Subject: Robot for bomb disposal in aircraft, buses and trains

We equip police and army bomb disposal teams. They need a tracked robot with an arm, driven by radio and camera from behind cover, that works where their large machines can't go: cabin aisles, bus gangways and train vestibules. We expect to build 60 a year. It is a premium product. Reliability comes before price, but we still watch cost.

It must pass an aisle 450 mm wide and turn round in a vestibule 1.1 m square. In the van it has a bay 1.0 m long and 850 mm high. Please aim for 80 kg, as the crew lifts it by hand. It climbs stairs of 35 degrees, keeps up 3.5 km/h on the flat, and will be driven off kerbs.

The arm handles 5 kg. It should reach 1.6 m forward from its shoulder and 2.0 m above the floor, for luggage racks. From the aisle it must also take 5 kg from a seat 1.0 m to the side of its centreline. It has to work behind itself without turning round, grip things 100 mm thick, and unscrew a cap without letting go. Nothing may hang out that catches on seats. If it is stopped or loses power, the arm must hold what it carries.

It carries two tools on its back and has two switched 24 V tool outlets on the arm, 3 A, used one at a time. Our vehicles and chargers are 24 V. One charge should last two hours of a normal job, which is mostly standing, looking and creeping. It works in rain and dust and is hosed down afterwards, so IP65.

We have machining, sheet metal, welding, 3D printing, electronics assembly and a paint shop. Regular suppliers do castings, forgings, extrusions, gears, rubber and plastic mouldings, composites, springs, plating and cable harnesses.

---

**A long track for stairs, a short one for the vestibule**

The brief asks for two different vehicles. Stairs want a long footprint; the vestibule and the van want a short one. A fixed pair of tracks can be one or the other. A main track with flippers adds a third running gear inside a width I don't have. So I use four separate track units, each swinging about its own sprocket axis, and no main track.

The axes lie 420 mm apart, with the tip wheel 500 mm out. Lowered flat, the units touch the floor as far as 691 mm either side of the hull's middle, 1.38 m in all. Each flat is 356 mm long, and on a 35 degree stair with 280 mm treads the nosings are 342 mm apart, so every unit always has one under it. Raised, the robot stands on its four sprockets and turns on a short base. The belts are 60 mm wide and centred 170 mm from the middle, which makes 400 mm overall.

I count on about 91 kg, 96 with a load. With 0.2 of friction in the belt guides, a 35 degree stair asks 944 N × (0.57 + 0.16) × 0.1145 m / 4 = 20 N m a track. A 250 W gear motor gives 14 N m, and 70:46 gears make that 21 before losses. There is no margin for continuous climbing, only the 30 N m peak. The sprocket speed of 560 degrees a second gives 4.0 km/h.

**One drive, seven times**

Raising the hull on the track tips asks 236 N × 0.48 m, less the unit's own weight, so about 100 N m a unit when the load is shared equally. With the loaded arm out it is some 160, for a few seconds. The elbow needs about 68 N m with 5 kg on a level forearm. One module can serve both, as the lift is short: a hollow strain wave reducer of 160:1, a frameless motor and a ring brake, rated 87 N m and 176 at peak. It serves four flippers, turret, shoulder and elbow. At 60 robots that is 420 sets of the same reducer, motor and brake a year, and one set of spares. The brake holds 1.5 × 160 = 240 N m.

A kerb would put its knock straight into the flipper's reducer, which bears 229 N m in repeated starts. So each flipper has a friction clutch: 6,400 N × 0.4 × 0.04125 m × 2 faces = 211 N m. That lies above the drive's peak and below the reducer's limit. The encoder reads the arm beyond the clutch, so the angle stays true after a slip. The hose can reach its linings, and below a friction of 0.33 they would slip under the drive's peak, so they need a wet test or a seal.

**An arm that fits the van**

Reach forward needs about 1.8 m of arm to leave some slack. A fixed upper arm of 1,050 mm, laid back under the 850 mm roof, makes the robot over 1.1 m long. A telescope of 760 mm with 290 mm of stroke stows in under 0.9 m. With 580 mm of forearm and 190 mm to the jaws it reaches 1,820 mm from the shoulder.

- **Shoulder.** The payload alone asks 49 N × 1.82 m = 89 N m, and the arm's own weight brings it to about 250, with some 35 more in starting. The module can't do that directly. A 15:52 gear pair lifts it to 290 N m rated and 590 at peak. Pinion and gear are case-hardened 16MnCr5. The pinion's plug and journal lie below the tooth roots, so the hob can run out.
- **Turret.** A 120 × 136 mm crossed roller bearing takes the tilting moment of about 270 N m, against 1,050 allowed, and spares the reducer. On a 10 degree side slope the turret drive needs 47 N m of its 87. On a 35 degree stair it would need about 155, so the arm stays folded there.
- **Telescope.** A 12 × 4 ball screw gives 650 N, and lifting everything upright takes about 170. Level and fully out, the pads are only 130 mm apart and carry some 1.3 kN at each end. At a friction of 0.2 that costs roughly 520 N, so this is a case to test.
- **Forearm roll and wrist pitch.** Each is rated 25 N m and needs about 11 with the load held square. The wrist is driven by a chain, 10 to 15 teeth, which lets its motor lie in the slim forearm.
- **Gripper roll.** It gives 10 N m and turns endlessly, for the caps.
- **Jaws.** A self-locking 400 N actuator pulls both links at 18 mm from their pivots: 200 × 18 / 58 = 62 N a finger at least, before friction. Two rubber pads then hold 5 kg from a friction of about 0.4 upward. That leaves nothing for a wet case, so the actuator must pull 800 N: 400 × 18 / 58 = 124 N a finger, which holds from 0.2. Whether one so strong fits inside the roll spindle, and whether wet pads grip that well, must still be checked.

The upper arm sits 96 mm right of the middle, so that stowed its telescope passes inside the upright tracks. The forearm is offset 78 mm back toward the middle, and folds beside it.

**Cables inside the arm**

The turret turns 205 degrees each way. Cable straight up its axis has about 400 mm between hull floor and turret roof, so it would twist by some 500 degrees a metre, far beyond jacketed torsion cable. All five cables therefore cross on a slip ring under the pedestal. Shoulder, elbow, forearm roll and wrist are crossed by loose fine-stranded cores and micro coax, which are thin enough to bear more twist than a jacketed cable; their life is still to be tested. In the telescope the cable is tied to the lower part of a mast and coiled round its upper part, and the coil stretches from about 230 to 520 mm. A second slip ring serves the gripper.

A telescope stroke also moves 1.4 litres of air. It breathes through shoulder and turret into the hull, by a groove over the slip ring's flange. Sealant in that groove would spoil it.

**Making 60 a year**

Dies and casting patterns for dozens of housings don't pay at this number, and most of them carry bearing seats that need machining anyway. So structure is milled or turned from 6061, with 7075 for parts such as elbow hub, gripper body and fingers. Inside corners get cutter-sized radii. The side plates are 8 mm 5052, pocketed to 2.5 mm in places clear of the bores that hold drives. The belly is one bent 3 mm sheet.

Two things do earn tooling. The telescope's tubes are extrusions with a 2.5 mm wall, 1.5 under the inner one's groove; their pads leave 0.5 mm of play for the scatter of both profiles. The 240 belts are pressed in rubber on bought aramid-corded strips, which take the pull. The boards' frames, the slip ring's driver and the wrist's cable guide are printed in PA12. Reducers, motors, bearings, ball screw, computer, radio and battery are bought; the drive and power boards are assembled in house.

**Assembly and service**

Modules are built first and bolted into the side plates with clutches and track drives. The belly closes the sides from below with the drive boards on it, then control shelf, nose and decks follow. The turret ring goes on complete with its slip ring, then turret body, telescope, elbow and forearm, each lid closed after its cables are tied with the joint at mid range. Then the track frames slide in, before the battery box goes on. A draw screw pulls each one home while the belt goes on from outside, then it is backed off and the spring sets the tension. Charging is through a socket in the tail. Changing the pack means taking out 14 small lid screws and an aerial blank, which I accept for the seal.

**Against the brief**

- Aisle 450 mm: met, 400.
- Turning in 1.1 m: the stowed robot sweeps 990 mm, so it fits. The torque is to be tested on carpet: a floor friction of 0.5 asks 236 N × 0.5 × 0.78 × 0.135 m = 12 N m a track, of 20 rated.
- Van bay: met, under 900 mm long and about 760 high. The controller stows the arm with its telescope 10 mm out. Fully in, with the turret dead straight, the elbow's lid would touch the rear track's cleats by about 2 mm; so it clears them by 8.
- 80 kg: missed. My estimate is 91 kg; flipper clutches and slip ring are part of the excess. 11 kg must come out, first from the milled structure, whose strength then has to be worked out anew. If it stays above 80, it mustn't be lifted by the crew; whether a ramp into the van would do is still to be asked of the buyer.
- Stairs of 35 degrees: to be tested, as the rated torque is just used up. With the 11 kg out the need falls to about 17 N m of 20.
- 3.5 km/h: met, 4.0.
- Kerbs: to be tested; the clutch is set for them, but guards only the reducer. The shock on track shafts, wheels and bearings must still be worked out.
- Reach: met, 1,820 mm forward and 2,240 mm up, with 5 kg. The front tracks must be down. Running the telescope out level under that load is to be tested.
- 5 kg at 1.0 m to the side: to be tested. The controller allows 1,150 mm from the turret's axis. Weight taken out of hull or tracks shortens that, so it must be worked out anew for 80 kg. At full reach sideways the centre of mass would lie 270 N m / 944 N, or about 290 mm, out, beyond the tracks' 200, so full reach is kept within 30 degrees of straight ahead or behind.
- Working behind itself: met. Leaned 70 degrees back, the arm reaches the floor some 400 mm behind the tail.
- Unscrewing a cap: the endless roll is met, the grip isn't shown. On a 40 mm cap dry pads pass only 2 × 62 N × 0.4 × 0.02 m = 1 N m. The stronger actuator doubles that, and is to be tried on tight caps.
- Grip of 100 mm: met, 120. Holding 5 kg with wet pads: missed. At a friction of 0.2 they bear 2 × 62 N × 0.2 = 25 N of the 49. Until a stronger actuator is found that fits the roll spindle, slippery loads should hang on the fingers.
- Nothing hanging out: met for cables and caps. The arm's cables run inside. The rod aerial's lead runs in a pocket of its bracket, as a bare one would make a loop under it. The tool outlets have sprung hinged caps, as caps on wires would leave loops too. What stands out are the tool forks and other fittings on the box lid, and two aerials. Forks and aerials stay inside the tracks' width.
- Holding when stopped: by a brake in every arm joint and the self-locking jaws. Met at elbow and shoulder, where 240 N m stands against 68 and 250 × 15 / 52 = 72. For the smaller motors' brakes I still need the makers' holding torques.
- Two tools aboard: to be tested on stairs. There is one fork a side on the box lid, with a slot 37 mm wide. The slot alone wouldn't lock a tool in, so two ball plungers of 10 N snap over the tool's neck, which must be 36 mm wide and 20 high, with its lower edges rounded by 3 mm or more, like the slot's corners. A square one would stand 1.3 mm too high, and the balls wouldn't catch it. The balls meet its upper edges at about 45 degrees and hold it down with 2 × 10 = 20 N. On a 35 degree stair a tool of 1.5 kg adds 15 N × 0.82 = 12 N, so only a jolt of 32 / 15, about 2 g, throws it out. The gripper needs 15 + 20 N and some 7 for friction to pull it out, of the 49 that dry pads hold. Wet pads hold only 25, so the tool's handle needs a collar that the fingers lift. A tool in the right fork mustn't stand above it, as the stowed arm lies just over it.
- Tool outlets: 4 A each. They share a 6.3 A fuse with the forearm's motors, so 3 A is met with those joints at rest. With all of them moving it is missed, at 3 + 3 × 2 + 0.4 = 9.4 A: either the computer must limit them, or fuse and cores must grow.
- 24 V: met only with a charger for 24 V lithium packs, which gives 29.4 V. A vehicle's bare 24 V supply wouldn't fill the pack, so a charger that steps it up must come with the robot; none is chosen yet.
- Two hours: to be tested. 24 V × 13.2 Ah leaves an average of 158 W.
- IP65: to be tested. Track shafts and wrist rely on their bearings' contact seals; if those leak, lip seals must be added.
- Radio and cameras: to be tested. Cameras look out from nose, tail, wrist and gripper, but the range out of a metal cabin isn't shown, and the operator's station is still to be designed.
- Cost: not costed; quotes for 60 a year have to come first.

The telescope's play lets the arm lean 0.2 degrees at full stroke, about 5 mm at the jaws. The operator corrects that by camera.

The model below still lacks three changes: the 11 kg that must come out, the jaw actuator of 800 N, and the current limit or larger fuse and cores for the tool outlets. I won't release it for building until they and the open points above are settled.

design.py (build123d, millimetres) builds the pieces and their assembly, and ends with product, the parts list, where each made piece names the folder of its shop programs. Its other words: bodies: what moves as one, the first standing still; joins: how the copies of a body hold; joints: a tree, each at 0 in the pose drawn; stops: copies that meet at the end of a range; loops: pins that close a linkage; couples: gears, screws, belts and cables; springs: their two ends; cables: drawn only; order: each copy with the way it comes from, and how far; show: about six seconds of the product at work; bends: pressed aside as the other moves; yearly: how many are made in a year; spec: the ratings, loads, sizes and flows of such a product; drives: what moves each axis; tools: tool points with their payload. Part 1 of 5:

FILE: design.py
"""Tracked bomb disposal robot: four swinging track units and a seven-axis arm with a telescope."""

import functools
import itertools
import math
from collections import defaultdict
from contextlib import contextmanager

from build123d import *


# ---------------------------------------------------------------- axes and pose

AXLE_X, AXLE_Z = 210, 135  # sprocket axes
TURRET_X = 232
SHOULDER = (76, 424)  # ahead of the turret axis, above the floor
ARM_X, ARM_Y = 6, -96  # middle of the telescope, from the shoulder; its saddle passes 3 inside the upright tracks
UPPER_ARM, STROKE = 760, 290
FOREARM_Y, ROLL_Z = ARM_Y + 78, -11  # forearm axis, from the turret's middle and from the elbow axis
FOREARM, CHAIN_SPAN = 446, 133.8  # elbow to chain drive, chain drive to wrist
FLIPPER_UP, TURRET_LEFT, ARM_BACK, FOREARM_DOWN, WRIST_UP, GRIPPER_ROLL, LINK_OUT = 24, 6, 6, 21, 59, -19, 40

# ---------------------------------------------------------------- fits and fasteners

PLAY = 0.04  # off a spigot, or a seat with retaining compound
PRESS, KEY_PLAY = 0.015, 0.06  # a bearing ring's tight seat; a hub's keyway, D10
PIN_PRESS, PIN_PLAY = 0.02, 0.03  # a dowel's tight and its free hole
LEAD_IN, SHORT = 0.5, 0.3  # a shaft or spigot stops so far short, that its screw or nut clamps a bearing ring
GASKET, SQUEEZED = 1, 0.8  # sheet rubber under the lids
# Cap screws are of class 12.9, the others stainless A4-80. Screws and ring nuts go in with thread locker, which also seals holes that go through;
# those of the battery box's lid go in dry.
PITCH = {2: 0.4, 2.5: 0.45, 3: 0.5, 4: 0.7, 5: 0.8, 6: 1, 8: 1.25, 12: 1, 16: 1}  # M12 and M16 are fine panel threads
CORE = {2: 1.6, 2.5: 2.05, 3: 2.5, 4: 3.3, 5: 4.2, 6: 5, 8: 6.8, 12: 11, 16: 15}
CLEAR = {2: 2.4, 2.5: 2.9, 3: 3.4, 4: 4.5, 5: 5.5, 6: 6.6}
CAP_HEAD = {2: 3.8, 2.5: 4.5, 3: 5.5, 4: 7, 5: 8.5, 6: 10}
BUTTON_HEAD = {2.5: (4.7, 1.5), 3: (5.7, 1.65), 4: (7.6, 2.2), 5: (9.5, 2.75), 6: (10.5, 3.3)}
SUNK_HEAD = 2.24  # ISO 10642, times the thread
HEX_KEY = {2: 1.5, 2.5: 2, 3: 2.5, 4: 3, 5: 4, 6: 5}
BEARINGS = {"6001": (12, 28, 8), "6004": (20, 42, 12), "6803": (17, 26, 5), "6806": (30, 42, 7), "6900": (10, 22, 6), "6903": (17, 30, 7), "6904": (20, 37, 9), "6905": (25, 42, 9),
            "7905": (25, 42, 9), "JA035XP0": (88.9, 101.6, 6.35)}
PANEL_THREAD = 16

X, Y, Z = Vector(1, 0, 0), Vector(0, 1, 0), Vector(0, 0, 1)
CUT = Mode.SUBTRACT
UP = (Align.CENTER, Align.CENTER, Align.MIN)

# ---------------------------------------------------------------- sketches


def polar(r, angle, at=(0, 0)):
    return at[0] + r * math.cos(math.radians(angle)), at[1] + r * math.sin(math.radians(angle))


def circle_of(pcd, count, start=0, at=(0, 0)):
    return [polar(pcd / 2, start + 360 * k / count, at) for k in range(count)]


def corners_of(dx, dy, at=(0, 0)):
    return [(at[0] + i * dx, at[1] + j * dy) for i in (-1, 1) for j in (-1, 1)]


def on_x(x, points):
    return [(x, p[0], p[1]) for p in points]


def on_y(y, points):
    return [(p[0], y, p[1]) for p in points]


def on_z(z, points):
    return [(p[0], p[1], z) for p in points]


def joined(runs):
    """The face inside a row of corners and three-point arcs, joined by lines."""
    edges = []
    for run, following in zip(runs, runs[1:] + runs[:1]):
        if len(run) == 3:
            edges.append(Edge.make_three_point_arc(*run))
        if (Vector(run[-1]) - Vector(following[0])).length > 1e-6:
            edges.append(Edge.make_line(run[-1], following[0]))
    face = Face(Wire(edges))
    return face if face.normal_at().Z > 0 else -face


def outline(points):
    """A polygon; a third number rounds that corner."""
    runs = []
    for before, point, after in zip(points[-1:] + points[:-1], points, points[1:] + points[:1]):
        p = Vector(point[:2])
        if len(point) < 3 or not point[2]:
            runs.append([p])
            continue
        a, b = (Vector(before[:2]) - p).normalized(), (Vector(after[:2]) - p).normalized()
        half = math.acos(a.dot(b)) / 2
        leg, rise = point[2] / math.tan(half), point[2] / math.sin(half) - point[2]
        runs.append([p + a * leg, p + (a + b).normalized() * rise, p + b * leg])
    return joined(runs)


def mirrored(half):
    """A polygon that is symmetric about its first axis."""
    return half + [(p[0], -p[1], *p[2:]) for p in half[::-1] if p[1]]


def rect(x0, x1, y0, y1, r=0):
    return outline([(x0, y0, r), (x1, y0, r), (x1, y1, r), (x0, y1, r)])


def disc(d, at=(0, 0)):
    return Face(Wire.make_circle(d / 2, Plane(origin=(at[0], at[1], 0))))


def hexagon(across, r=0):
    return outline([(*p, r) for p in circle_of(across / math.cos(math.pi / 6), 6)])


def hexagon_bore(across):
    """A hub's bore for a hexagon of that size; its round corners bear the quench."""
    return hexagon(across + 2 * PLAY, 0.6)


def octagon(length, width, bevel, r, at=(0, 0)):
    a, b = length / 2, width / 2
    return [(at[0] + x, at[1] + y, r) for x, y in mirrored([(a, b - bevel), (a - bevel, b), (bevel - a, b), (-a, b - bevel)])]


def wraps(circles):
    """For a band laid anticlockwise round circles (x, y, r): the angles at which it meets and leaves each."""
    leave = [math.degrees(math.atan2(b[1] - a[1], b[0] - a[0]) - math.acos((a[2] - b[2]) / math.dist(a[:2], b[:2]))) for a, b in zip(circles, circles[1:] + circles[:1])]
    return [(a, a + (b - a) % 360) for a, b in zip(leave[-1:] + leave[:-1], leave)]


def band(circles, grow=0):
    """The face inside that band."""
    return joined([[polar(c[2] + grow, t, c) for t in (a, (a + b) / 2, b)] for c, (a, b) in zip(circles, wraps(circles))])


def stations(circles, count, grow=0, shift=0):
    """Evenly spaced (x, y, outward angle) on the band, measured at the height grow, from the middle of the first wrap."""
    angles, runs = wraps(circles), []
    for k, (c, (a, b)) in enumerate(zip(circles, angles)):
        following = circles[(k + 1) % len(circles)]
        runs.append((math.radians(b - a) * (c[2] + grow), c, a, b, None))
        runs.append((math.dist(polar(c[2], b, c), polar(following[2], b, following)), c, b, b, True))
    total, found = sum(run[0] for run in runs), []
    for k in range(count):
        s = (runs[0][0] / 2 + (k + shift) * total / count) % total
        for length, c, a, b, straight in runs:
            if s <= length:
                angle = a + (b - a) * s / length
                found.append((*polar(s if straight else 0, angle + 90, polar(c[2], angle, c)), angle))
                break
            s -= length
    return found


def gear_outline(module, teeth, shift=0):
    """Involute teeth of 20 degrees, the first on +x, thinned for backlash."""
    pitch = module * teeth / 2
    base, tip, root = pitch * math.cos(math.radians(20)), pitch + module * (1 + shift), pitch - module * (1.25 - shift)
    involute = lambda r: math.tan(math.acos(base / r)) - math.acos(base / r)
    thick = module * (math.pi / 2 + 2 * shift * math.tan(math.radians(20)) - BACKLASH)
    half = lambda r: math.degrees(thick / 2 / pitch + involute(pitch) - involute(max(r, base)))
    low, runs = max(base, root), []
    for k in range(teeth):
        turn, flank = 360 * k / teeth, (low, (low + tip) / 2, tip)
        foot = [[polar(root, turn - half(low))]] * (low > root), [[polar(root, turn + half(low))]] * (low > root)
        runs += [*foot[0], [polar(r, turn - half(r)) for r in flank], [polar(r, turn + half(r)) for r in flank[::-1]], *foot[1]]
    return joined(runs)


def meshed(turn, toward, teeth, other):
    """How far the other gear is turned, when the first is turned so and the other lies toward that angle."""
    return toward + 180 + 180 / other + (toward - turn) * teeth / other


BACKLASH = 0.08  # modules

# ---------------------------------------------------------------- features

HOLES = {}  # by piece function: (kind, mouth, direction, size, depth, more), for the machine programs
_holes, _undrilled = [], []


def piece(make):
    """Builds a piece once, and keeps the list of its holes; undrilled=True leaves them out."""

    @functools.cache
    @functools.wraps(make)
    def built(undrilled=False):
        _holes.clear()
        _undrilled[:] = [make] * undrilled
        part = make()
        HOLES[make.__name__] = list(_holes)
        _undrilled.clear()
        return part

    return built


def along_x(face, a, b, mode=Mode.ADD):
    """Extrudes a sketch in (y, z)."""
    extrude(Plane.YZ.offset(a) * face, amount=b - a, dir=X, mode=mode)


def along_y(face, a, b, mode=Mode.ADD):
    """Extrudes a sketch in (x, z)."""
    extrude(Plane.XZ.offset(-a) * face, amount=b - a, dir=Y, mode=mode)


def along_z(face, a, b, mode=Mode.ADD):
    """Extrudes a sketch in (x, y)."""
    extrude(Plane.XY.offset(a) * face, amount=b - a, dir=Z, mode=mode)


def turned(profile, mode=Mode.ADD):
    """Revolves (r, z, chamfer) about z."""
    points = []
    for before, point, after in zip(profile[-1:] + profile[:-1], profile, profile[1:] + profile[:1]):
        p = Vector(point[:2])
        points += [tuple(p + (Vector(q[:2]) - p).normalized() * point[2])[:2] for q in (before, after)] if len(point) > 2 else [point]
    revolve(Plane.XZ * outline(points), Axis.Z, mode=mode)


def rod(d, a, b, at=(0, 0), mode=Mode.ADD):
    along_z(disc(d, at), a, b, mode)


def mouths(kind, points, way, size, depth, more=None):
    _holes.extend((kind, tuple(Vector(p)), tuple(way), size, depth, more) for p in points)
    return [] if _undrilled else [Plane(origin=p, z_dir=way) for p in points]


def drill(points, way, d, depth, kind="drill"):
    """Plain holes; kind "ream" for pins, "flat" for a counterbore."""
    if places := mouths(kind, points, way, d, depth):
        with Locations(*places):
            Cylinder(d / 2, depth, align=UP, mode=CUT)


def tap(points, way, m, depth, through=False):
    """Threads at their major diameter; under a blind one the core runs two pitches on."""
    if places := mouths("tap", points, way, m, depth, through):
        with Locations(*places):
            Cylinder(m / 2, depth, align=UP, mode=CUT)
            if not through:
                Cylinder(CORE[m] / 2, depth + 2 * PITCH[m], align=UP, mode=CUT)


def sink(points, way, m, depth):
    """Countersunk clearance holes."""
    if places := mouths("sink", points, way, m, depth):
        with Locations(*places):
            Cylinder(CLEAR[m] / 2, depth, align=UP, mode=CUT)
            Cone(SUNK_HEAD * m / 2, CLEAR[m] / 2, (SUNK_HEAD * m - CLEAR[m]) / 2, align=UP, mode=CUT)


def counterbore(points, way, m, head, depth):
    drill(points, way, CLEAR[m], depth)
    drill(points, way, CAP_HEAD[m] + (0.5 if m < 3 else 1), head, "flat")


def seat(point, way, d, depth):
    """An H7 bore with a lead-in."""
    if places := mouths("seat", [point], way, d, depth):
        with Locations(*places):
            Cylinder(d / 2, depth, align=UP, mode=CUT)
            Cone(d / 2 + LEAD_IN, d / 2, LEAD_IN, align=UP, mode=CUT)


def pin_holes(points, way, d, depth, tight=False):
    drill(points, way, d - PIN_PRESS if tight else d + PIN_PLAY, depth, "ream")


def spoked(radii, count, spoke, a, b):
    """Cuts the windows between a wheel's spokes."""
    with BuildSketch(mode=Mode.PRIVATE) as windows:
        Circle(radii[1])
        Circle(radii[0], mode=CUT)
        with PolarLocations(radii[1] / 2 + 5, count):
            Rectangle(radii[1], spoke, mode=CUT)
        fillet(windows.vertices(), 6.5)
    along_z(windows.sketch, a, b, CUT)


def keyway(key, bore, a, b):
    """DIN 6885 keyway in a hub, toward +x."""
    along_z(rect(0, bore / 2 + KEYS[key][1], -(key + KEY_PLAY) / 2, (key + KEY_PLAY) / 2), a, b, CUT)


def key_seat(key, shaft, z, length):
    """DIN 6885 seat in a shaft, toward +x."""
    along_x(rect(-key / 2, key / 2, z - length / 2, z + length / 2, key / 2), shaft / 2 - KEYS[key][0], shaft / 2 + 1, CUT)


KEYS = {2: (1.2, 1), 3: (1.8, 1.4), 4: (2.5, 1.8), 5: (3, 2.3)}  # width: depth in the shaft, in the hub

# ---------------------------------------------------------------- standard parts


@functools.cache
def make_screw(standard, m, length):
    with BuildPart() as screw:
        shank = [(m / 2, -length, PITCH[m] / 2), (0, -length)]
        if standard == "ISO4762":
            top, key = m, HEX_KEY[m]
            turned([(0, top), (CAP_HEAD[m] / 2, top, m / 10), (CAP_HEAD[m] / 2, 0), (m / 2, 0), *shank])
        elif standard == "ISO7380":
            (d, top), key = BUTTON_HEAD[m], HEX_KEY[m] * 0.8
            turned([(0, top), (d / 4, top), (d * 0.42, top * 0.55), (d / 2, top * 0.15), (d / 2, 0), (m / 2, 0), *shank])
        else:
            top, key = 0, HEX_KEY[m] * 0.8
            turned([(0, 0), (SUNK_HEAD * m / 2, 0), (m / 2, (1 - SUNK_HEAD) * m / 2), *shank])
        along_z(hexagon(key), top - 0.45 * m, top, CUT)
    return screw.part


@functools.cache
def make_ring(bore, d, length):
    """A washer, sleeve or pin, standing on z = 0."""
    with BuildPart() as ring:
        rod(d, 0, length)
        if bore:
            rod(bore, 0, length, mode=CUT)
    return ring.part


@functools.cache
def make_race(fit, land, width):
    """A bearing's ring, with broken edges on the diameter that fits."""
    with BuildPart() as ring:
        turned([(fit / 2, 0, 0.3), (land / 2, 0), (land / 2, width), (fit / 2, width, 0.3)])
    return ring.part


def make_bearing_ring(size, outer):
    bore, d, width = BEARINGS[size]
    land = bore + 0.32 * (d - bore)
    return make_race(d, land + 0.6, width) if outer else make_race(bore, land, width)


@functools.cache
def make_bush(d, bore, length):
    """A cable bush for a hole of that size, its flange on z = 0."""
    with BuildPart() as bush:
        turned([(bore / 2, 1.5, 0.5), (d / 2 + 1.5, 1.5, 0.5), (d / 2 + 1.5, 0), (d / 2 - PLAY / 2, 0), (d / 2 - PLAY / 2, -length, 0.3), (bore / 2, -length, 0.3)])
    return bush.part


@functools.cache
def make_key(key, length):
    """DIN 6885 A parallel key, its underside on x = 0."""
    with BuildPart() as part:
        along_x(rect(-key / 2, key / 2, -length / 2, length / 2, key / 2), 0, key)
    return part.part


@functools.cache
def make_ring_nut(m):
    with BuildPart() as nut:
        turned([(m / 2, 0), (m / 2 + 4, 0, 0.4), (m / 2 + 4, RING_NUT, 0.4), (m / 2, RING_NUT)])
        with PolarLocations(m / 2 + 4, 4):
            Box(3, 4, 3 * RING_NUT, mode=CUT)
    return nut.part


RING_NUT = 4

# ---------------------------------------------------------------- the list of pieces, their places and their order

PIECES, SHAPES = {}, {}
PLACES, BODIES = defaultdict(list), defaultdict(list, hull=[])
JOINS, JOINTS, COUPLES, DRIVES, STOPS, LOOPS, SPRINGS, BENDS, CABLES = [], [], [], [], [], [], [], [], []
_steps = [[]]
AL6061, AL7075, AL5052 = "aluminium 6061-T6", "aluminium 7075-T6", "aluminium 5052-H32"
STEEL, CASE_STEEL, STAINLESS, ACETAL = "alloy steel 42CrMo4", "case-hardening steel 16MnCr5", "stainless steel 303", "acetal (POM)"
GREEN, BLACK, OLIVE, SLATE, GREY = "#4c5f40 paint", "#1d1e20 paint", "#55554e anodised aluminium", "#5a5f72 anodised aluminium", "#77787c anodised aluminium"
NICKEL, BRIGHT, PALE, DARK_STEEL = "#b0a394 nickel", "aluminium", "#d8d6dc anodised aluminium", "blackened steel"


def made(name, make, material, finish, **more):
    PIECES[name] = {"folder": name.lower().replace(" ", "_"), "material": material, "finish": finish, **more}
    SHAPES[name] = make


def bought(name, make, sold_as, material=None, finish=None, grams=None, **more):
    PIECES[name] = {"bought": sold_as, **{k: v for k, v in dict(material=material, finish=finish, grams=grams, **more).items() if v}}
    SHAPES[name] = make


def threads(points, way, m, depth, male=False, pitch=None):
    return [{"male": male, "d": m, "pitch": pitch or PITCH[m], "from": list(Vector(p)), "to": list(Vector(p) + way * depth)} for p in points]


def spot(frame, *point):
    return [round(v, 3) for v in (frame * Pos(*point)).position]


def heading(frame, way):
    return [round(v, 6) for v in (frame * Pos(way)).position - frame.position]


def facing(point, way, x=None):
    """The place whose z points that way."""
    return Plane(origin=point, z_dir=way, x_dir=x).location


def copy(name, place, body):
    PLACES[name].append(place)
    BODIES[body].append(f"{name}-{len(PLACES[name])}")
    return BODIES[body][-1]


def step(copies, frame=None, way=None, travel=0, **more):
    """One step of the assembly: the copies come from that way in the frame."""
    _steps[-1].append({"put": list(copies), **({"from": heading(frame, way), "travel": travel} if way else {}), **more})


def put(name, frame, body, way=None, travel=0, at=Location(), **more):
    """Places a piece at a spot of the frame, or one copy at each of several, as one step."""
    copies = [copy(name, frame * place, body) for place in (at if isinstance(at, list) else [at])]
    step(copies, frame, way, travel, **more)
    return copies if isinstance(at, list) else copies[0]


@contextmanager
def group(name, frame=None, way=None, travel=0, **more):
    """What is built aside, and then comes from that way."""
    _steps.append([])
    yield
    steps = _steps.pop()
    _steps[-1].append({"group": name, "steps": steps})
    step(["@" + name], frame, way, travel, **more)


def screw(kind, m, length):
    standard, name = {"cap": "ISO4762", "button": "ISO7380", "sunk": "ISO10642"}[kind], f"{kind.capitalize()} screw M{m}x{length}"
    bought(name, lambda: make_screw(standard, m, length), f"{standard} M{m}x{length}", finish="zinc steel" if kind == "cap" else "stainless steel")
    return name


def screws(kind, m, length, frame, body, points, way, aside=None):
    """Screws whose heads bear at the points and whose shanks point that way; aside: the move that brings them under an overhang."""
    name, places = screw(kind, m, length), [facing(p, -way) for p in points]
    if aside:
        return put(name, frame, body, at=places, path=[heading(frame, way * -(length + 2)), heading(frame, aside)])
    return put(name, frame, body, -way, length + 2, places)


def bearing(size, frame, z, outer_body, inner_body, way, travel, sold_as=None):
    """A ball bearing with two contact seals that stands on that height of the frame."""
    rings = []
    for side, body in (("outer", outer_body), ("inner", inner_body)):
        name = f"Bearing {size} {side} ring"
        bought(name, functools.partial(make_bearing_ring, size, side == "outer"), sold_as or f"BEARING {size}", sold_as and "bearing steel", sold_as and "ground steel")
        rings.append(copy(name, frame * Pos(0, 0, z), body))
    step(rings, frame, way, travel)
    return rings


def key(width, length, frame, shaft, z, body):
    name = f"Key {width}x{length}"
    bought(name, lambda: make_key(width, length), f"parallel key DIN 6885 A {width} x {width} x {length}", "steel C45", "steel")
    return put(name, frame, body, X, width + 2, Pos(shaft / 2 - KEYS[width][0], 0, z))


def dowels(d, length, depth, frame, body, points, way, holder):
    """Pins that are pressed so deep into the holder, at the mouths of holes that run that way."""
    name = f"Dowel {d}x{length}"
    bought(name, lambda: make_ring(0, d, length), f"hardened dowel pin {d} m6 x {length}, stainless, ISO 8734", "stainless steel 420", "ground steel")
    pins = put(name, frame, body, -way, depth + 2, [facing(Vector(p) + way * depth, -way) for p in points])
    JOINS.extend([pin, holder, "press"] for pin in pins)


def sealed(one, *others):
    JOINS.extend([one, other, "glue"] for other in others)


def bush(d, bore, length, frame, body, wall, *more):
    """more: the moves that bring it under an overhang."""
    name = f"Cable bush {d}"
    bought(name, lambda: make_bush(d, bore, length), f"cable bush {d} x {bore} x {length}", "rubber EPDM", "black rubber")
    JOINS.append([put(name, frame, body, path=[heading(frame, way) for way in (Z * (length + 2), *more)]), wall, "glue"])


def plain_bearing(bore, length, frame, body, holder, way):
    """A wrapped bush, pressed in from that way; it stands on z = 0."""
    name = f"Plain bearing {bore}x{length}"
    bought(name, lambda: make_ring(bore + PLAY, bore + 2, length), f"plain bearing bush {bore} x {bore + 2} x {length}, steel-backed PTFE, ISO 3547", "steel", "bronze")
    JOINS.append([put(name, frame, body, way, length + 2), holder, "press"])


def ring_nut(m, frame, z, body):
    name = f"Ring nut M{m}"
    bought(name, lambda: make_ring_nut(m), f"thin slotted ring nut M{m} x 1, {m + 8} x {RING_NUT}", "steel C45", DARK_STEEL, threads=threads([(0, 0, 0)], Z, m, RING_NUT, pitch=1))
    return put(name, frame, body, -Z, 12, Pos(0, 0, z))


def hinge(name, on, frame, span=None, moves=None, axis=Z, **more):
    JOINTS.append({"name": name, "type": "hinge", "on": on, "moves": moves or name, "at": spot(frame, 0, 0, 0), "axis": heading(frame, axis), **({"range": span} if span else {}), **more})


def drive(joint, motor, rated, peak, speed, brake=True):
    DRIVES.append({"joint": joint, "by": list(motor), "rated": rated, "peak": peak, "speed": speed, "brake": brake})


@functools.cache
def make_gear_motor(stack, pilot, pcd, m, shaft):
    """Gearhead, motor, brake and encoder behind z = 0. stack: each of them across and long, with a seam between."""
    side, z = [], 0
    for (d, length), (following, _) in zip(stack, stack[1:]):
        z, seam = z - length, min(d, following) / 2 - 0.6
        side += [(d / 2, z), (seam, z), (seam, z - 1), (following / 2, z - 1)]
    (front, _), (d, length) = stack[0], stack[-1]
    with BuildPart() as motor:
        turned([(0, -10), (shaft / 2 + 0.05, -10), (shaft / 2 + 0.05, 2), (pilot / 2 - 0.02, 2), (pilot / 2 - 0.02, 0), (front / 2, 0, 0.5), *side, (d / 2, z - length, 1), (0, z - length)])
        drill(on_z(0, circle_of(pcd, 4, 45)), -Z, m, 2 * m)
    return motor.part


def length_of(stack):
    return sum(length for _, length in stack)


@functools.cache
def make_motor_shaft(d, length, width, keyed, tip=0.5):
    """A gear motor's output shaft, with its key toward +x; tip: what is left plain beyond it."""
    with BuildPart() as shaft:
        turned([(0, -9.9), (d / 2, -9.9), (d / 2, length, 0.4), (0, length)])
        along_x(rect(-width / 2, width / 2, length - keyed - tip, length - tip, width / 2), 0, d / 2 + width - KEYS[width][0])
    return shaft.part


def gear_motor(name, sold_as, grams, case, shaft):
    bought(name, lambda: make_gear_motor(*case, shaft[0]), sold_as, "steel", "black steel", grams, threads=threads(on_z(0, circle_of(case[2], 4, 45)), -Z, case[3], 2 * case[3]))
    bought(name + " shaft", lambda: make_motor_shaft(*shaft), sold_as, "steel C45", "steel", round(grams / 40))


def fit_motor(name, frame, fixed, moving, turn, way=None, travel=0, **more):
    pair = copy(name, frame, fixed), copy(name + " shaft", frame * Rot(0, 0, turn), moving)
    step(pair, frame, way, travel, **more)
    hinge(moving, fixed, frame)
    return pair


@functools.cache
def make_unit(length, width, height, dx, dy, fins):
    """An electric unit in its case, screwed from below."""
    with BuildPart() as unit:
        along_z(rect(-length / 2, length / 2, -width / 2, width / 2, 3), 0, height)
        if fins:
            with Locations((0, 0, height)), GridLocations(8, 0, int(length // 8) - 1, 1):
                Box(4, width, 6, mode=CUT)
        drill(on_z(0, corners_of(dx, dy)), Z, 3, 6)
    return unit.part


def unit(name, sold_as, grams, *sizes, fins=True):
    case = (AL6061, "grey anodised aluminium") if fins else ("PA6-GF30", "black plastic")
    bought(name, lambda: make_unit(*sizes, fins), sold_as, *case, grams, threads=threads(on_z(0, corners_of(*sizes[3:])), Z, 3, 6))


@functools.cache
def make_panel_unit(m, tail, *front):
    """A lamp, camera, switch, socket or aerial: a threaded tail below z = 0, and its (r, z) outline above."""
    with BuildPart() as part:
        turned([(0, -tail), (m / 2, -tail, 0.5), (m / 2, 0), *front])
    return part.part


TAIL = 7


def panel_unit(name, sold_as, finish, grams, m, *front, tail=TAIL):
    bought(name, lambda: make_panel_unit(m, tail, *front), sold_as, AL6061, finish, grams, threads=threads([(0, 0, 0)], -Z, m, tail, True))


def lid(shape, a, b, holes, m=2.5):
    """A flat piece across y, with holes for its screws."""
    with BuildPart() as part:
        along_y(shape, a, b)
        drill(on_y(a, holes), Y, CLEAR[m], b - a)
    return part.part


def spacer(size, length):
    """Lies between the inner rings of two such bearings, so that their nut doesn't press on the balls."""
    bore, d, _ = BEARINGS[size]
    with BuildPart() as sleeve:
        turned([(bore / 2 + 0.05, 0, 0.2), (round(bore / 2 + 0.15 * (d - bore), 1), 0), (round(bore / 2 + 0.15 * (d - bore), 1), length), (bore / 2 + 0.05, length, 0.2)])
    return sleeve.part


def seal(name, make, material="rubber EPDM"):
    made(name, make, material, "black rubber")


# ---------------------------------------------------------------- drive module of flippers, turret, shoulder and elbow
# z = 0 is the seat of the reducer's flange; the output looks toward +z.
# The reducer is rated 87 N m, bears 140 on average, 229 in starting and 408 in a knock. The motor gives 134 through it all day and 176 at most.

RATIO = 160
FLANGE_D, FLANGE_T, BODY_D, BODY_DEPTH = 115, 9, 90, 27.5
OUTPUT_D, OUTPUT_Z, INPUT_D, INPUT_Z, HOLLOW_D = 76, 21, 42, -33.5, 29
FLANGE_HOLES, OUTPUT_HOLES, INPUT_HOLES = circle_of(102, 12, 15), circle_of(57, 12, 15), circle_of(35.5, 6)
SLEEVE_D, SLEEVE_T, SLEEVE_END = 94, 4, -59
STATOR_D, STATOR_Z, STACK, ROTOR_BORE = 85, -48.5, 13, 51
BRAKE_END, BRAKE_BORE, BRAKE_MOUTH, BRAKE_HOLES = -71, 48, 52.4, circle_of(88, 3, 60)
READER_R, READER_T, READER_HOLES = 38, 3.5, [(-10, -32), (10, -32)]
SENSOR_D, SENSOR_BORE, SENSOR_END = 27, 24, -77
LINK_Z, LINK_BACK = 23.5, 20.6  # a link bears on the sensor tube's flange, and its rim reaches over it
LEADS = {"motor": (40.3, -52.5), "brake": (SLEEVE_D / 2 - 0.2, -65), "encoder": (READER_R, BRAKE_END - 2)}  # (r, z) where they leave, toward -y
LEAD_SLOT, LEAD_NOTCH = 6.6, 13  # the motor's lead is laid into the sleeve's slot, and all leads pass a notch in the wall's seat


@piece
def make_reducer_housing():
    with BuildPart() as case:
        turned([(18, -BODY_DEPTH), (BODY_D / 2, -BODY_DEPTH, 0.8), (BODY_D / 2, 0), (FLANGE_D / 2, 0), (FLANGE_D / 2, FLANGE_T), (BODY_D / 2, FLANGE_T),
                (BODY_D / 2, OUTPUT_Z - 1, 0.8), (OUTPUT_D / 2 + 0.1, OUTPUT_Z - 1), (OUTPUT_D / 2 + 0.1, 2), (18, 2)])
        drill(on_z(FLANGE_T, FLANGE_HOLES), -Z, CLEAR[4], FLANGE_T)
    return case.part


@piece
def make_reducer_output():
    with BuildPart() as output:
        turned([(17.6, 2.1), (OUTPUT_D / 2, 2.1, 0.5), (OUTPUT_D / 2, OUTPUT_Z, 0.5), (20, OUTPUT_Z), (20, OUTPUT_Z - 1), (17.6, OUTPUT_Z - 1)])
        drill(on_z(OUTPUT_Z, OUTPUT_HOLES), -Z, 4, 6)
    return output.part


@piece
def make_wave_generator():
    with BuildPart() as shaft:
        turned([(HOLLOW_D / 2, INPUT_Z), (INPUT_D / 2, INPUT_Z), (INPUT_D / 2, -BODY_DEPTH - 0.1), (17.9, -BODY_DEPTH - 0.1), (17.9, 1.9), (17.5, 1.9), (17.5, OUTPUT_Z - 1.5), (HOLLOW_D / 2, OUTPUT_Z - 1.5)])
        drill(on_z(INPUT_Z, INPUT_HOLES), Z, 3, 4.5)
    return shaft.part


@piece
def make_stator():
    with BuildPart() as stator:
        turned([(31.5, 0), (32.8, 0), (32.8, -5.5, 1.5), (40.3, -5.5, 1.5), (40.3, 0), (STATOR_D / 2, 0), (STATOR_D / 2, STACK), (40.3, STACK), (40.3, STACK + 5.5, 1.5),
                (32.8, STACK + 5.5, 1.5), (32.8, STACK), (31.5, STACK)])
        with Locations((0, 0, -5.5), (0, 0, STACK + 5.5)), PolarLocations(36.5, 18):
            Box(10, 1, 8, mode=CUT)  # between the coils
    return stator.part


@piece
def make_brake():
    r = BRAKE_MOUTH / 2
    with BuildPart() as brake:
        turned([(r, BRAKE_END), (SLEEVE_D / 2 - 0.2, BRAKE_END, 0.5), (SLEEVE_D / 2 - 0.2, SLEEVE_END), (r, SLEEVE_END), (r, -60.9), (36.5, -60.9), (36.5, -63.1), (r, -63.1)])
        drill(on_z(BRAKE_END, BRAKE_HOLES), Z, CLEAR[3], SLEEVE_END - BRAKE_END)
        drill(on_z(BRAKE_END, READER_HOLES), Z, 2.5, 5)
    return brake.part


@piece
def make_brake_disc():
    with BuildPart() as part:
        turned([(BRAKE_BORE / 2, -68), (26, -68), (26, -63), (36, -63), (36, -61), (26, -61), (26, -60), (BRAKE_BORE / 2, -60)])
    return part.part


@piece
def make_encoder_reader():
    with BuildPart() as reader:
        along_z(rect(-14, 14, -READER_R, -22.4, 2), BRAKE_END - READER_T, BRAKE_END)
        drill(on_z(BRAKE_END, READER_HOLES), -Z, CLEAR[2.5], READER_T)
    return reader.part


@piece
def make_motor_housing():
    with BuildPart() as housing:
        turned([(BODY_D / 2 + PLAY / 2, 0, LEAD_IN), (FLANGE_D / 2, 0, 0.3), (FLANGE_D / 2, -SLEEVE_T, 0.3), (SLEEVE_D / 2 - PLAY, -SLEEVE_T), (SLEEVE_D / 2 - PLAY, SLEEVE_END, LEAD_IN),
                (40.8, SLEEVE_END), (40.8, STATOR_Z), (STATOR_D / 2 + PLAY / 2, STATOR_Z), (STATOR_D / 2 + PLAY / 2, -29, LEAD_IN), (BODY_D / 2 + PLAY / 2, -29)])
        drill(on_z(0, FLANGE_HOLES), -Z, CLEAR[4], SLEEVE_T)
        tap(on_z(SLEEVE_END, BRAKE_HOLES), Z, 3, 5.5)
        along_z(rect(-LEAD_SLOT / 2, LEAD_SLOT / 2, -SLEEVE_D, -STATOR_D / 4), SLEEVE_END, LEADS["motor"][1] + 3, CUT)
    return housing.part


@piece
def make_rotor_hub():
    low = STATOR_Z - 2
    with BuildPart() as hub:
        turned([(INPUT_D / 2 + PLAY / 2, INPUT_Z + 3, LEAD_IN), (27, INPUT_Z + 3, 0.3), (27, INPUT_Z), (ROTOR_BORE / 2 - PLAY / 2, INPUT_Z), (ROTOR_BORE / 2 - PLAY / 2, low, LEAD_IN),
                (BRAKE_BORE / 2 - PLAY / 2, low), (BRAKE_BORE / 2 - PLAY / 2, -68, LEAD_IN), (21.5, -68), (21.5, INPUT_Z - 4.5), (HOLLOW_D / 2, INPUT_Z - 4.5), (HOLLOW_D / 2, INPUT_Z),
                (INPUT_D / 2 + PLAY / 2, INPUT_Z)])
        drill(on_z(INPUT_Z, INPUT_HOLES), -Z, CLEAR[3], 4.5)
    return hub.part


@piece
def make_sensor_tube():
    with BuildPart() as tube:
        turned([(SENSOR_BORE / 2, LINK_Z, LEAD_IN), (OUTPUT_D / 2 - PLAY / 2, LINK_Z, LEAD_IN), (OUTPUT_D / 2 - PLAY / 2, OUTPUT_Z), (20 - PLAY / 2, OUTPUT_Z), (20 - PLAY / 2, OUTPUT_Z - 0.9),
                (SENSOR_D / 2 - PLAY / 2, OUTPUT_Z - 0.9), (SENSOR_D / 2 - PLAY / 2, SENSOR_END, LEAD_IN), (SENSOR_BORE / 2, SENSOR_END)])
        drill(on_z(LINK_Z, OUTPUT_HOLES), -Z, CLEAR[4], LINK_Z - OUTPUT_Z)
    return tube.part


REDUCER = "strain wave reducer, hollow, size 25 high-torque with flush shaft, 160 to 1, 87 N m, peak 229 N m, crossed roller output"
TORQUE_MOTOR = "frameless torque motor 85 x 13, bore 51, 1.4 N m at 9.2 A, 1100 rpm on 24 V, Hall sensors"
BRAKE = "spring-applied ring brake 1.5 N m, 24 V 8 W, bore 48"
ENCODER = "magnetic encoder ring and reader 44, bore 27, absolute 18 bit with non-volatile turn counter, 5 V"
bought("Reducer housing", make_reducer_housing, REDUCER, "alloy steel", "grey steel", 1428)
bought("Reducer output", make_reducer_output, REDUCER, "bearing steel", "bright steel", 420, threads=threads(on_z(OUTPUT_Z, OUTPUT_HOLES), -Z, 4, 6))
bought("Wave generator", make_wave_generator, REDUCER, "alloy steel", "bright steel", 200, threads=threads(on_z(INPUT_Z, INPUT_HOLES), Z, 3, 4.5))
bought("Stator", make_stator, TORQUE_MOTOR, "electrical steel M270-35A", "copper", 335)
bought("Rotor", lambda: make_ring(ROTOR_BORE, 61.8, STACK + 4), TORQUE_MOTOR, "steel", "nickel", 120)
bought("Brake", make_brake, BRAKE, "steel", DARK_STEEL, 270, threads=threads(on_z(BRAKE_END, READER_HOLES), Z, 2.5, 5))
bought("Brake disc", make_brake_disc, BRAKE, "steel", "grey steel", 35)
bought("Encoder reader", make_encoder_reader, ENCODER, "FR4", "green plastic", 6)
bought("Encoder ring", lambda: make_ring(SENSOR_D, 44, 4), ENCODER, "steel", "black steel", 22)
made("Motor housing", make_motor_housing, AL6061, BRIGHT)
made("Rotor hub", make_rotor_hub, AL7075, BRIGHT)
made("Sensor tube", make_sensor_tube, AL6061, BRIGHT)


def fit_encoder(frame, tube, fixed, output):
    JOINS.append([put("Encoder ring", frame, output, -Z, 10, Pos(0, 0, BRAKE_END - 5)), tube, "glue"])
    put("Encoder reader", frame, fixed, -Z, 10)
    screws("button", 2.5, 8, frame, fixed, on_z(BRAKE_END - READER_T, READER_HOLES), Z)


def fit_module(joint, frame, wall, fixed, output, turn=0, sense=1, clutch=False, brake_screws=BRAKE_HOLES):
    """Builds a drive module and bolts it into the wall's bore. turn: how the output stands. Gives the motor's two parts, and the piece that the link bears on.

    Behind a clutch the encoder's tube belongs to the link, and comes with it. brake_screws: those that hold nothing but the brake."""
    rotor, out = joint + " rotor", frame * Rot(0, 0, turn)
    with group(joint + " module", frame, Z, 85):
        reducer = copy("Reducer housing", frame, fixed), copy("Reducer output", out, output), copy("Wave generator", frame, rotor)
        step(reducer)
        with group(rotor, frame, -Z, 10):
            hub = put("Rotor hub", frame, rotor)
            magnets = put("Rotor", frame, rotor, -Z, 40, Pos(0, 0, STATOR_Z - 2))
        screws("cap", 3, 8, frame, rotor, on_z(INPUT_Z - 4.5, INPUT_HOLES), Z)
        with group(joint + " stator", frame, -Z, 72):
            housing = put("Motor housing", frame, fixed)
            stator = put("Stator", frame, fixed, Z, 60, Pos(0, 0, STATOR_Z))
        brake = copy("Brake", frame, fixed), copy("Brake disc", frame, rotor)
        step(brake, frame, -Z, 15)
        screws("cap", 3, 16, frame, fixed, on_z(BRAKE_END, brake_screws), Z)
        face = reducer[1]
        if not clutch:
            face = put("Sensor tube", out, output, Z, 105)
            sealed(face, reducer[1])
            fit_encoder(frame, face, fixed, output)
    screws("cap", 4, 20, frame, fixed, on_z(FLANGE_T, FLANGE_HOLES), -Z)
    JOINS.extend([[magnets, hub, "glue"], [stator, housing, "glue"], [brake[1], hub, "glue"]])
    sealed(housing, wall, reducer[0])
    hinge(rotor, fixed, frame)
    COUPLES.append({"follows": rotor, "drive": joint, "ratio": -RATIO * sense, "between": [reducer[2], reducer[1]], "unit": True})
    return (stator, magnets), face


# ---------------------------------------------------------------- boards

BOARD_T, BOARD_R, BOARD_LIFT = 1.6, 2, 3
DRIVE_BOARD, POWER_BOARD = (68, 46), (152, 70)
BOARD_EDGE = 4  # to the middle of a screw
POWER_RESTS = (-39, -11, 17, 45)  # bear the board when a fuse or plug is pushed in
DRIVE_PLUGS = {"bus": (-27, 0), "motor": (27, 0), "brake": (20, -18), "encoder": (8, -18), "link": (-18, -17)}
OUTLETS = [(14 * k - 60, -7) for k in range(8)]  # under the power board, one for each drive board of the hull
POWER_PLUGS = {"plus": (68, -17), "minus": (68, 2), "battery": (-59, 12), "coil": (-69, 20), "chopper": (53, -7), "stop": (-52, 28), "key": (-42, 28), "charge": (-32, 27), "computer": (-18, 27),
               "right lamp": (-6, 28), "left lamp": (2, 28), "arm": (17, 27), "turret": (37, 27), "shoulder": (57, 27)}


def board_holes(size, at=(0, 0)):
    return corners_of(size[0] / 2 - BOARD_EDGE, size[1] / 2 - BOARD_EDGE, at)


def bare_board(size):
    with BuildPart() as board:
        along_z(rect(-size[0] / 2, size[0] / 2, -size[1] / 2, size[1] / 2, BOARD_R), 0, BOARD_T)
        drill(on_z(0, board_holes(size)), Z, 3.2, BOARD_T)
    return board.part


def board_frame(size, rests=()):
    """Four insulating posts on a thin rim, and rests under the long edges."""
    with BuildPart() as frame:
        along_z(rect(-size[0] / 2, size[0] / 2, -size[1] / 2, size[1] / 2, 4), 0, 1)
        along_z(rect(-size[0] / 2 + 3, size[0] / 2 - 3, -size[1] / 2 + 3, size[1] / 2 - 3, 4), 0, 1, CUT)
        with Locations(*board_holes(size)):
            Cylinder(3.5, BOARD_LIFT, align=UP)
        for x in rests:
            with Locations(*[(x, side * (size[1] / 2 - 1.5)) for side in (-1, 1)]):
                Box(8, 3, BOARD_LIFT, align=UP)
        drill(on_z(0, board_holes(size)), Z, CLEAR[3], BOARD_LIFT)
    return frame.part


@piece
def make_drive_board():
    return bare_board(DRIVE_BOARD)


@piece
def make_power_board():
    return bare_board(POWER_BOARD)


@piece
def make_drive_board_frame():
    return board_frame(DRIVE_BOARD)


@piece
def make_power_board_frame():
    return board_frame(POWER_BOARD, POWER_RESTS)


made("Drive board", make_drive_board, "FR4", "green plastic")
made("Power board", make_power_board, "FR4", "green plastic")
made("Drive board frame", make_drive_board_frame, "PA12", "white plastic")
made("Power board frame", make_power_board_frame, "PA12", "white plastic")


def fit_boards(name, size, frame, body, spots, travel=20):
    put(name + " frame", frame, body, Z, travel, [Pos(*p) for p in spots])
    put(name, frame, body, Z, travel, [Pos(*p, BOARD_LIFT) for p in spots])
    screws("cap", 3, 8, frame, body, [p for at in spots for p in on_z(BOARD_LIFT + BOARD_T, board_holes(size, at))], -Z)


# ---------------------------------------------------------------- track units
# Frame, belt and wheels: x runs from the sprocket to the tip, z = 0 is the middle of the belt.
# Hub arm, shaft, sprocket and gears: in the drive module's coordinates.

HULL_Y, SIDE_T = 125, 8
BELT_Y, BELT_W, BELT_T, CLEAT, CLEATS = 170, 60, 6, 22, 49
BELT_Z = BELT_Y - HULL_Y - SLEEVE_T
CORD_W, CORD_T, CORD = 7, 3, 1.5  # a corded strip in each edge of the belt lies on the rims of all wheels; the height of its pitch line
RIM_W, CORD_COVER = 8, 1.5  # of a wheel's disc; the rubber that covers the strip's outer side
FACING_W, FACING_T = 20, 1  # the fabric down the belt's middle, which slides on rail and shoe
LUG_R, LUG_H, WHEEL_GAP, LUG_PLAY = 5.5, 8, BELT_W - 2 * RIM_W, 0.5  # drive lugs either side of it, which run between the wheels' discs
SPROCKET_R, SPROCKET_TEETH, SPOKES, SPOKE_W, WINDOW = 113, 22, 8, 16, (52, 91)
WHEEL_R, WHEEL_HOLES, WHEEL_HOLE_D = 67, circle_of(82, 6), 33
TIP, ROAD = (500, 0), polar(185, -31.5)
BELT_PATH = [(0, 0, SPROCKET_R), (*ROAD, WHEEL_R), (*TIP, WHEEL_R)]
FRAME_T, WEB_T, TONGUE, TONGUE_X = 18, 4, 13, 172
SPRING_X, SPRING_D, SPRING_WIRE = 120, 19.5, 3.6
SPRING_COILS, SPRING_FREE = 8.75, 63  # 49 N/mm: 535 N as drawn, and 245 at the end of the take-up
SPRING_BED, SPRING_NECK = (16, 2), 21  # it lies in a trough so wide and deep, and passes between the tongue's two stops
SPRING_Z = BELT_Z - SPRING_BED[1] / 2

SLIDE_X, SLIDE_END, COVER_T, SLIDE_PLAY = 166, 230, 5, 0.1
GIVE, TAKE_UP, POCKET_END = 5, 6, 114  # the frame's travel in and out, and the wall that the draw screw's head meets
INNER_BEARING, INNER_RIM = BEARINGS["JA035XP0"], (BELT_Z - BELT_W / 2, BELT_Z - WHEEL_GAP / 2)  # of the wheel under the belt's inner edge
KNOB = (258, 3)
SLIDE_HOLES = [(x, y) for x in (172, 197, 222) for y in (-19.5, 19.5)]
SCALLOPS = [(x, y) for x in (184.5, 209.5) for y in (-29, 29)]  # between the screws' ribs
SHAFT_HOLES = circle_of(24, 6)
ARM_TOP, SHAFT_TOP, SPROCKET_TOP = BELT_Z + FRAME_T / 2 + SLIDE_PLAY, 62, 71
RAIL_SEAT, RAIL_SCREWS, SHOE_SEAT, SHOE_X = 46, (90, 180, 270), 95, 271
TRACK_MODULE, TRACK_GEAR, TRACK_PINION = 1.5, 70, 46
GEAR_Z, GEAR_W, GEAR_WEB, PLATE_Z, PLATE_T = -81, 10, (26, 92), -95, 8
TRACK_MOTOR, TRACK_HEX = ((60, 50), (60, 60), (60, 28)), 17  # gearhead, motor, and brake with encoder; the flats that drive the shaft
TRACK_PINION_HUB, TRACK_KEY = (21, 10), 18  # across and long; the length of the motor's key, DIN 6885 A
PLATE_TILT, MOTOR_ANGLE = 17.5, 27.5  # left and right motors lie either side of this slope
MOTOR_AT = polar(TRACK_MODULE * (TRACK_GEAR + TRACK_PINION) / 2, MOTOR_ANGLE)
MOTOR_HOLES = circle_of(45, 4, 45, MOTOR_AT)
PILLARS, PILLAR_L = [polar(68, a) for a in (-62, 62, 180)], -PLATE_Z - SLEEVE_T - SIDE_T
# A friction clutch between reducer and hub arm takes the knocks: eight stacks of 800 N press two linings (friction 0.4, mean radius 41.5) on a disc.
# The stacks' screws are set until it slips at 210 N m, over the drive's 176 and under the reducer's 229
CLUTCH_D, CLUTCH_FACES, CLUTCH_FLOOR, LINING = 94, (32, 35), 25.5, (72, 93, 1.5)
CLUTCH_BOLTS, CLUTCH_PINS, CLUTCH_RING_D, CLUTCH_RING_Z = circle_of(104, 8, 22.5), circle_of(104, 2, 90), 114, (27.5, 35.5)
DISC_SPRING, DISC_SPRINGS, STACK_H = (5.2, 15, 0.7), 4, 3.2
EYE_D, EYE_Z, EYE_TOP = 120, CLUTCH_FACES[1] + LINING[2], 44.5  # the hub arm's end is the clutch's pressure plate
EYE_STEP = 36  # the arm's flanks rise from that plate here, on blunt ends
TUBE_HEAD, TUBE_SEAT, O_RING = 34, (26.5, 32), (31.6, 21.8, 23.8)  # the encoder's tube turns with the arm; its ring's groove: root, from and to
WHEEL_BEARING, WHEEL_SPAN, WHEEL_SLEEVE_D, WHEEL_EYE = BEARINGS["6001"], 26, 33, 21.5  # a skid turn puts 930 N on a bearing that bears 2360
LOW_RUN, TOP_RUN = wraps(BELT_PATH)[2]  # outward angles of the belt's straight runs


def low(s, out, *r):
    """A point along the lower run from the road wheel, and out from the line of the axles."""
    return (*polar(out, LOW_RUN, polar(s, LOW_RUN + 90, ROAD)), *r)


def high(s, out, *r):
    """A point along the upper run from the sprocket, and out from its axis."""
    return (*polar(out, TOP_RUN, polar(s, TOP_RUN - 90)), *r)


LOW_OUT, TOP_OUT = Vector(polar(1, LOW_RUN)), Vector(polar(1, TOP_RUN))
SPAN = math.dist(ROAD, TIP)


CORDS = [side * ((BELT_W - CORD_W) / 2 - CORD_COVER) for side in (-1, 1)]


@functools.cache
def make_belt_strip(width, thickness):
    """An endless strip in the belt's inner face."""
    with BuildPart() as strip:
        along_z(band(BELT_PATH, thickness) - band(BELT_PATH), -width / 2, width / 2)
    return strip.part


def belt_strips():
    return [make_belt_strip(FACING_W, FACING_T)] + [Pos(0, 0, z) * make_belt_strip(CORD_W, CORD_T) for z in CORDS]


def lug_shape(play=0):
    """A drive lug, from the belt's inner face toward -x."""
    r = LUG_R + play
    return outline(mirrored([(2, r), (-LUG_H - play, r, r)]))


@piece
def make_track_belt():
    edge = BELT_W / 2
    with BuildPart() as link:
        along_z(outline(mirrored([(3, 12.5), (9, 12), (CLEAT, 5, 2)])), -edge, edge)
        for side in (-1, 1):
            loft([Plane.XY.offset(side * z) * outline(mirrored([(9 + draft, 8 - draft, 1.5), (CLEAT - 4 - draft, 3.2 - draft, 1.5)])) for z, draft in ((edge + 1, 0), (edge - 14, 0.5))], ruled=True, mode=CUT)  # hollow ends
            along_z(lug_shape(), *sorted((side * (FACING_W / 2 + LUG_PLAY), side * (WHEEL_GAP / 2 - LUG_PLAY))))
        along_y(outline(mirrored([(-LUG_H - 1, edge), (BELT_T + 2, edge), (CLEAT + 7, edge - 6)])), -15, 15, Mode.INTERSECT)
    with BuildPart() as belt:
        along_z(band(BELT_PATH, BELT_T) - band(BELT_PATH), -edge, edge)
        with Locations(*[Pos(x, y) * Rot(0, 0, a) for x, y, a in stations(BELT_PATH, CLEATS, CORD)]):
            add(link.part)
        with Locations(*[polar(BELT_T - 1, a, (x, y)) for x, y, a in stations(BELT_PATH, CLEATS, CORD, 0.5)]):
            Cylinder(3, BELT_W)  # knuckles
        add(belt_strips(), mode=CUT)
    return belt.part


@piece
def make_sprocket():
    inner, rim = BELT_Z + FACING_W / 2 + 1, BELT_Z + WHEEL_GAP / 2
    with BuildPart() as sprocket:
        turned([(0, SHAFT_TOP - 2), (24, SHAFT_TOP - 2), (24, SHAFT_TOP + 1), (102, SHAFT_TOP + 1), (102, inner), (SPROCKET_R, inner), (SPROCKET_R, SPROCKET_TOP), (104, SPROCKET_TOP),
                (104, SPROCKET_TOP - 3), (38, SPROCKET_TOP - 3), (38, SPROCKET_TOP), (18, SPROCKET_TOP), (18, SPROCKET_TOP - 3), (0, SPROCKET_TOP - 3)])
        with BuildSketch(mode=Mode.PRIVATE) as pockets, PolarLocations(SPROCKET_R, SPROCKET_TEETH):
            add(lug_shape(0.7))
        along_z(pockets.sketch, inner, rim, CUT)
        spoked(WINDOW, SPOKES, SPOKE_W, inner, SPROCKET_TOP)
        seat((0, 0, SHAFT_TOP - 2), Z, 34, 2)
        drill(on_z(SPROCKET_TOP - 3, SHAFT_HOLES), -Z, CLEAR[5], 6)
        drill([(0, 0, SPROCKET_TOP - 3)], -Z, 8, 6)
    return sprocket.part


@piece
def make_inner_wheel():
    (low, high), (_, d, width) = INNER_RIM, INNER_BEARING
    with BuildPart() as wheel:
        turned([(48, high + 0.5), (55, high + 0.5), (59, low), (SPROCKET_R, low, 0.5), (SPROCKET_R, high, 0.5), (61, high), (55, LINK_BACK + 1), (55, LINK_BACK + width),
                (d / 2 + PLAY / 2, LINK_BACK + width, LEAD_IN), (d / 2 + PLAY / 2, LINK_BACK), (48, LINK_BACK)])
        spoked((63, 108), SPOKES, 9, low, high)
    return wheel.part


@piece
def make_clutch_disc():
    (back, front), wall = CLUTCH_FACES, LINING[0] / 2 - 0.8
    with BuildPart() as plate:
        turned([(TUBE_HEAD / 2 + PLAY, OUTPUT_Z - 0.9), (20 - PLAY / 2, OUTPUT_Z - 0.9, 0.3), (20 - PLAY / 2, OUTPUT_Z), (wall, OUTPUT_Z, 0.3), (wall, back), (CLUTCH_D / 2 - PLAY, back, 0.3),
                (CLUTCH_D / 2 - PLAY, front, 0.3), (wall - 2.5, front), (wall - 2.5, CLUTCH_FLOOR), (TUBE_HEAD / 2 + PLAY, CLUTCH_FLOOR, 0.8)])
        drill(on_z(CLUTCH_FLOOR, OUTPUT_HOLES), -Z, CLEAR[4], CLUTCH_FLOOR - OUTPUT_Z)
    return plate.part


@piece
def make_clutch_ring():
    """It is centred on the disc's rim, and carries the inner wheel's bearing."""
    (low, high), face, journal, shoulder = CLUTCH_RING_Z, CLUTCH_FACES[0] - LINING[2], (INNER_BEARING[0] - PLAY) / 2, LINK_BACK + INNER_BEARING[2]
    with BuildPart() as ring:
        turned([(41.5, LINK_BACK), (journal, LINK_BACK, LEAD_IN), (journal, shoulder), (46, shoulder), (46, low), (CLUTCH_RING_D / 2, low, 0.3), (CLUTCH_RING_D / 2, high, 0.3),
                (CLUTCH_D / 2, high, LEAD_IN), (CLUTCH_D / 2, face), (LINING[0] / 2, face), (LINING[0] / 2, low), (41.5, low)])
        tap(on_z(high, CLUTCH_BOLTS), -Z, 5, high - low, True)
        pin_holes(on_z(high, CLUTCH_PINS), -Z, 5, high - low, True)
    return ring.part


@piece
def make_disc_springs():
    (bore, d, t), pitch = DISC_SPRING, STACK_H / DISC_SPRINGS
    cone = pitch - t
    with BuildPart() as stack:
        rod(d, 0, STACK_H)
        for k in range(DISC_SPRINGS + 1):  # the gaps between the discs open inward and outward in turn
            apex, mouth = (bore / 2 + 0.5, d / 2) if k % 2 == 0 else (d / 2 - 0.5, bore / 2)
            turned([(apex, k * pitch), (mouth, k * pitch - cone), (mouth, k * pitch + cone)], CUT)
        rod(bore, 0, STACK_H, mode=CUT)
    return stack.part


@piece
def make_flipper_tube():
    (root, near, far), head, stem = O_RING, TUBE_HEAD / 2 - PLAY / 2, SENSOR_D / 2 - PLAY / 2
    with BuildPart() as tube:
        turned([(SENSOR_BORE / 2, TUBE_SEAT[1], LEAD_IN), (head, TUBE_SEAT[1], LEAD_IN), (head, far), (root / 2, far), (root / 2, near), (head, near), (head, OUTPUT_Z - 0.9, LEAD_IN),
                (stem, OUTPUT_Z - 0.9), (stem, SENSOR_END, LEAD_IN), (SENSOR_BORE / 2, SENSOR_END)])
    return tube.part


@piece
def make_tube_seal():
    root, near, far = O_RING
    with BuildPart() as ring:
        with Locations((0, 0, (near + far) / 2)):
            Torus(root / 2 + 0.75, 0.75)
    return ring.part


@piece
def make_hub_arm():
    floor, slot, (boss, head) = ARM_TOP - FRAME_T - 2 * SLIDE_PLAY, TONGUE + SLIDE_PLAY, TUBE_SEAT
    with BuildPart() as arm:
        along_z(band([(0, 0, EYE_D / 2), (110, 0, 25)]) + rect(100, SLIDE_END, -25, 25, 3), floor - 4, ARM_TOP)
        along_z(rect(SLIDE_X - 6, SLIDE_END, -25, 25, 3), floor - 6, floor - 4)
        eye = disc(EYE_D + 1) + rect(-EYE_D, EYE_STEP, -EYE_D, EYE_D)
        along_z(eye, floor - 4, EYE_Z, CUT)
        along_z(eye, EYE_TOP, ARM_TOP, CUT)
        along_z(disc(LINING[0] + 4) - disc(49), EYE_TOP - 4, EYE_TOP, CUT)
        rod(49, EYE_Z, ARM_TOP)
        rod(TUBE_HEAD + 6, boss, EYE_Z)
        for a, b, half in ((SPRING_X, SLIDE_X - 6, slot), (SPRING_X, SLIDE_END, SPRING_NECK / 2), (TONGUE_X - GIVE, SLIDE_END + 10, slot)):
            along_z(rect(a, b, -half, half, 3.2), floor, ARM_TOP, CUT)
        along_z(rect(SPRING_X, TONGUE_X + TAKE_UP + 1, -SPRING_BED[0] / 2, SPRING_BED[0] / 2, 3.2), floor - SPRING_BED[1], floor, CUT)
        along_z(outline(mirrored([(65, 33, 6), (108, 18, 6), (POCKET_END, 16, 5.3)])), floor - 2, ARM_TOP, CUT)
        along_z(rect(POCKET_END, SPRING_X, -3.2, 3.2), BELT_Z - 2.8, ARM_TOP, CUT)  # for the draw screw
        for side in (-1, 1):
            along_z(rect(SPRING_X - 2, SLIDE_X - 8, *sorted((side * 15.3, side * 22.2)), 3.2), floor - 4, ARM_TOP - 3, CUT)  # lightens it from behind
        with Locations(*on_z(floor - 6, SCALLOPS)):
            Cylinder(8.3, FRAME_T + 7, align=UP, mode=CUT)
        rod(TUBE_HEAD - 4, boss, ARM_TOP, mode=CUT)
        rod(36, ARM_TOP - 13, ARM_TOP, mode=CUT)
        seat((0, 0, boss), Z, TUBE_HEAD, head - boss)
        seat((0, 0, ARM_TOP), -Z, 42, 12)
        drill(on_z(EYE_TOP, CLUTCH_BOLTS), -Z, CLEAR[5], EYE_TOP - EYE_Z)
        pin_holes(on_z(EYE_TOP, CLUTCH_PINS), -Z, 5, EYE_TOP - EYE_Z)
        tap(on_z(ARM_TOP, SLIDE_HOLES), -Z, 4, 9)
    return arm.part


@piece
def make_slide_cover():
    with BuildPart() as cover:
        along_z(rect(SLIDE_X, SLIDE_END - 2, -25, 25, 3), ARM_TOP, ARM_TOP + COVER_T)
        with Locations(*on_z(ARM_TOP, SCALLOPS)):
            Cylinder(8.3, COVER_T, align=UP, mode=CUT)
        drill(on_z(ARM_TOP + COVER_T, SLIDE_HOLES), -Z, CLEAR[4], COVER_T)
    return cover.part
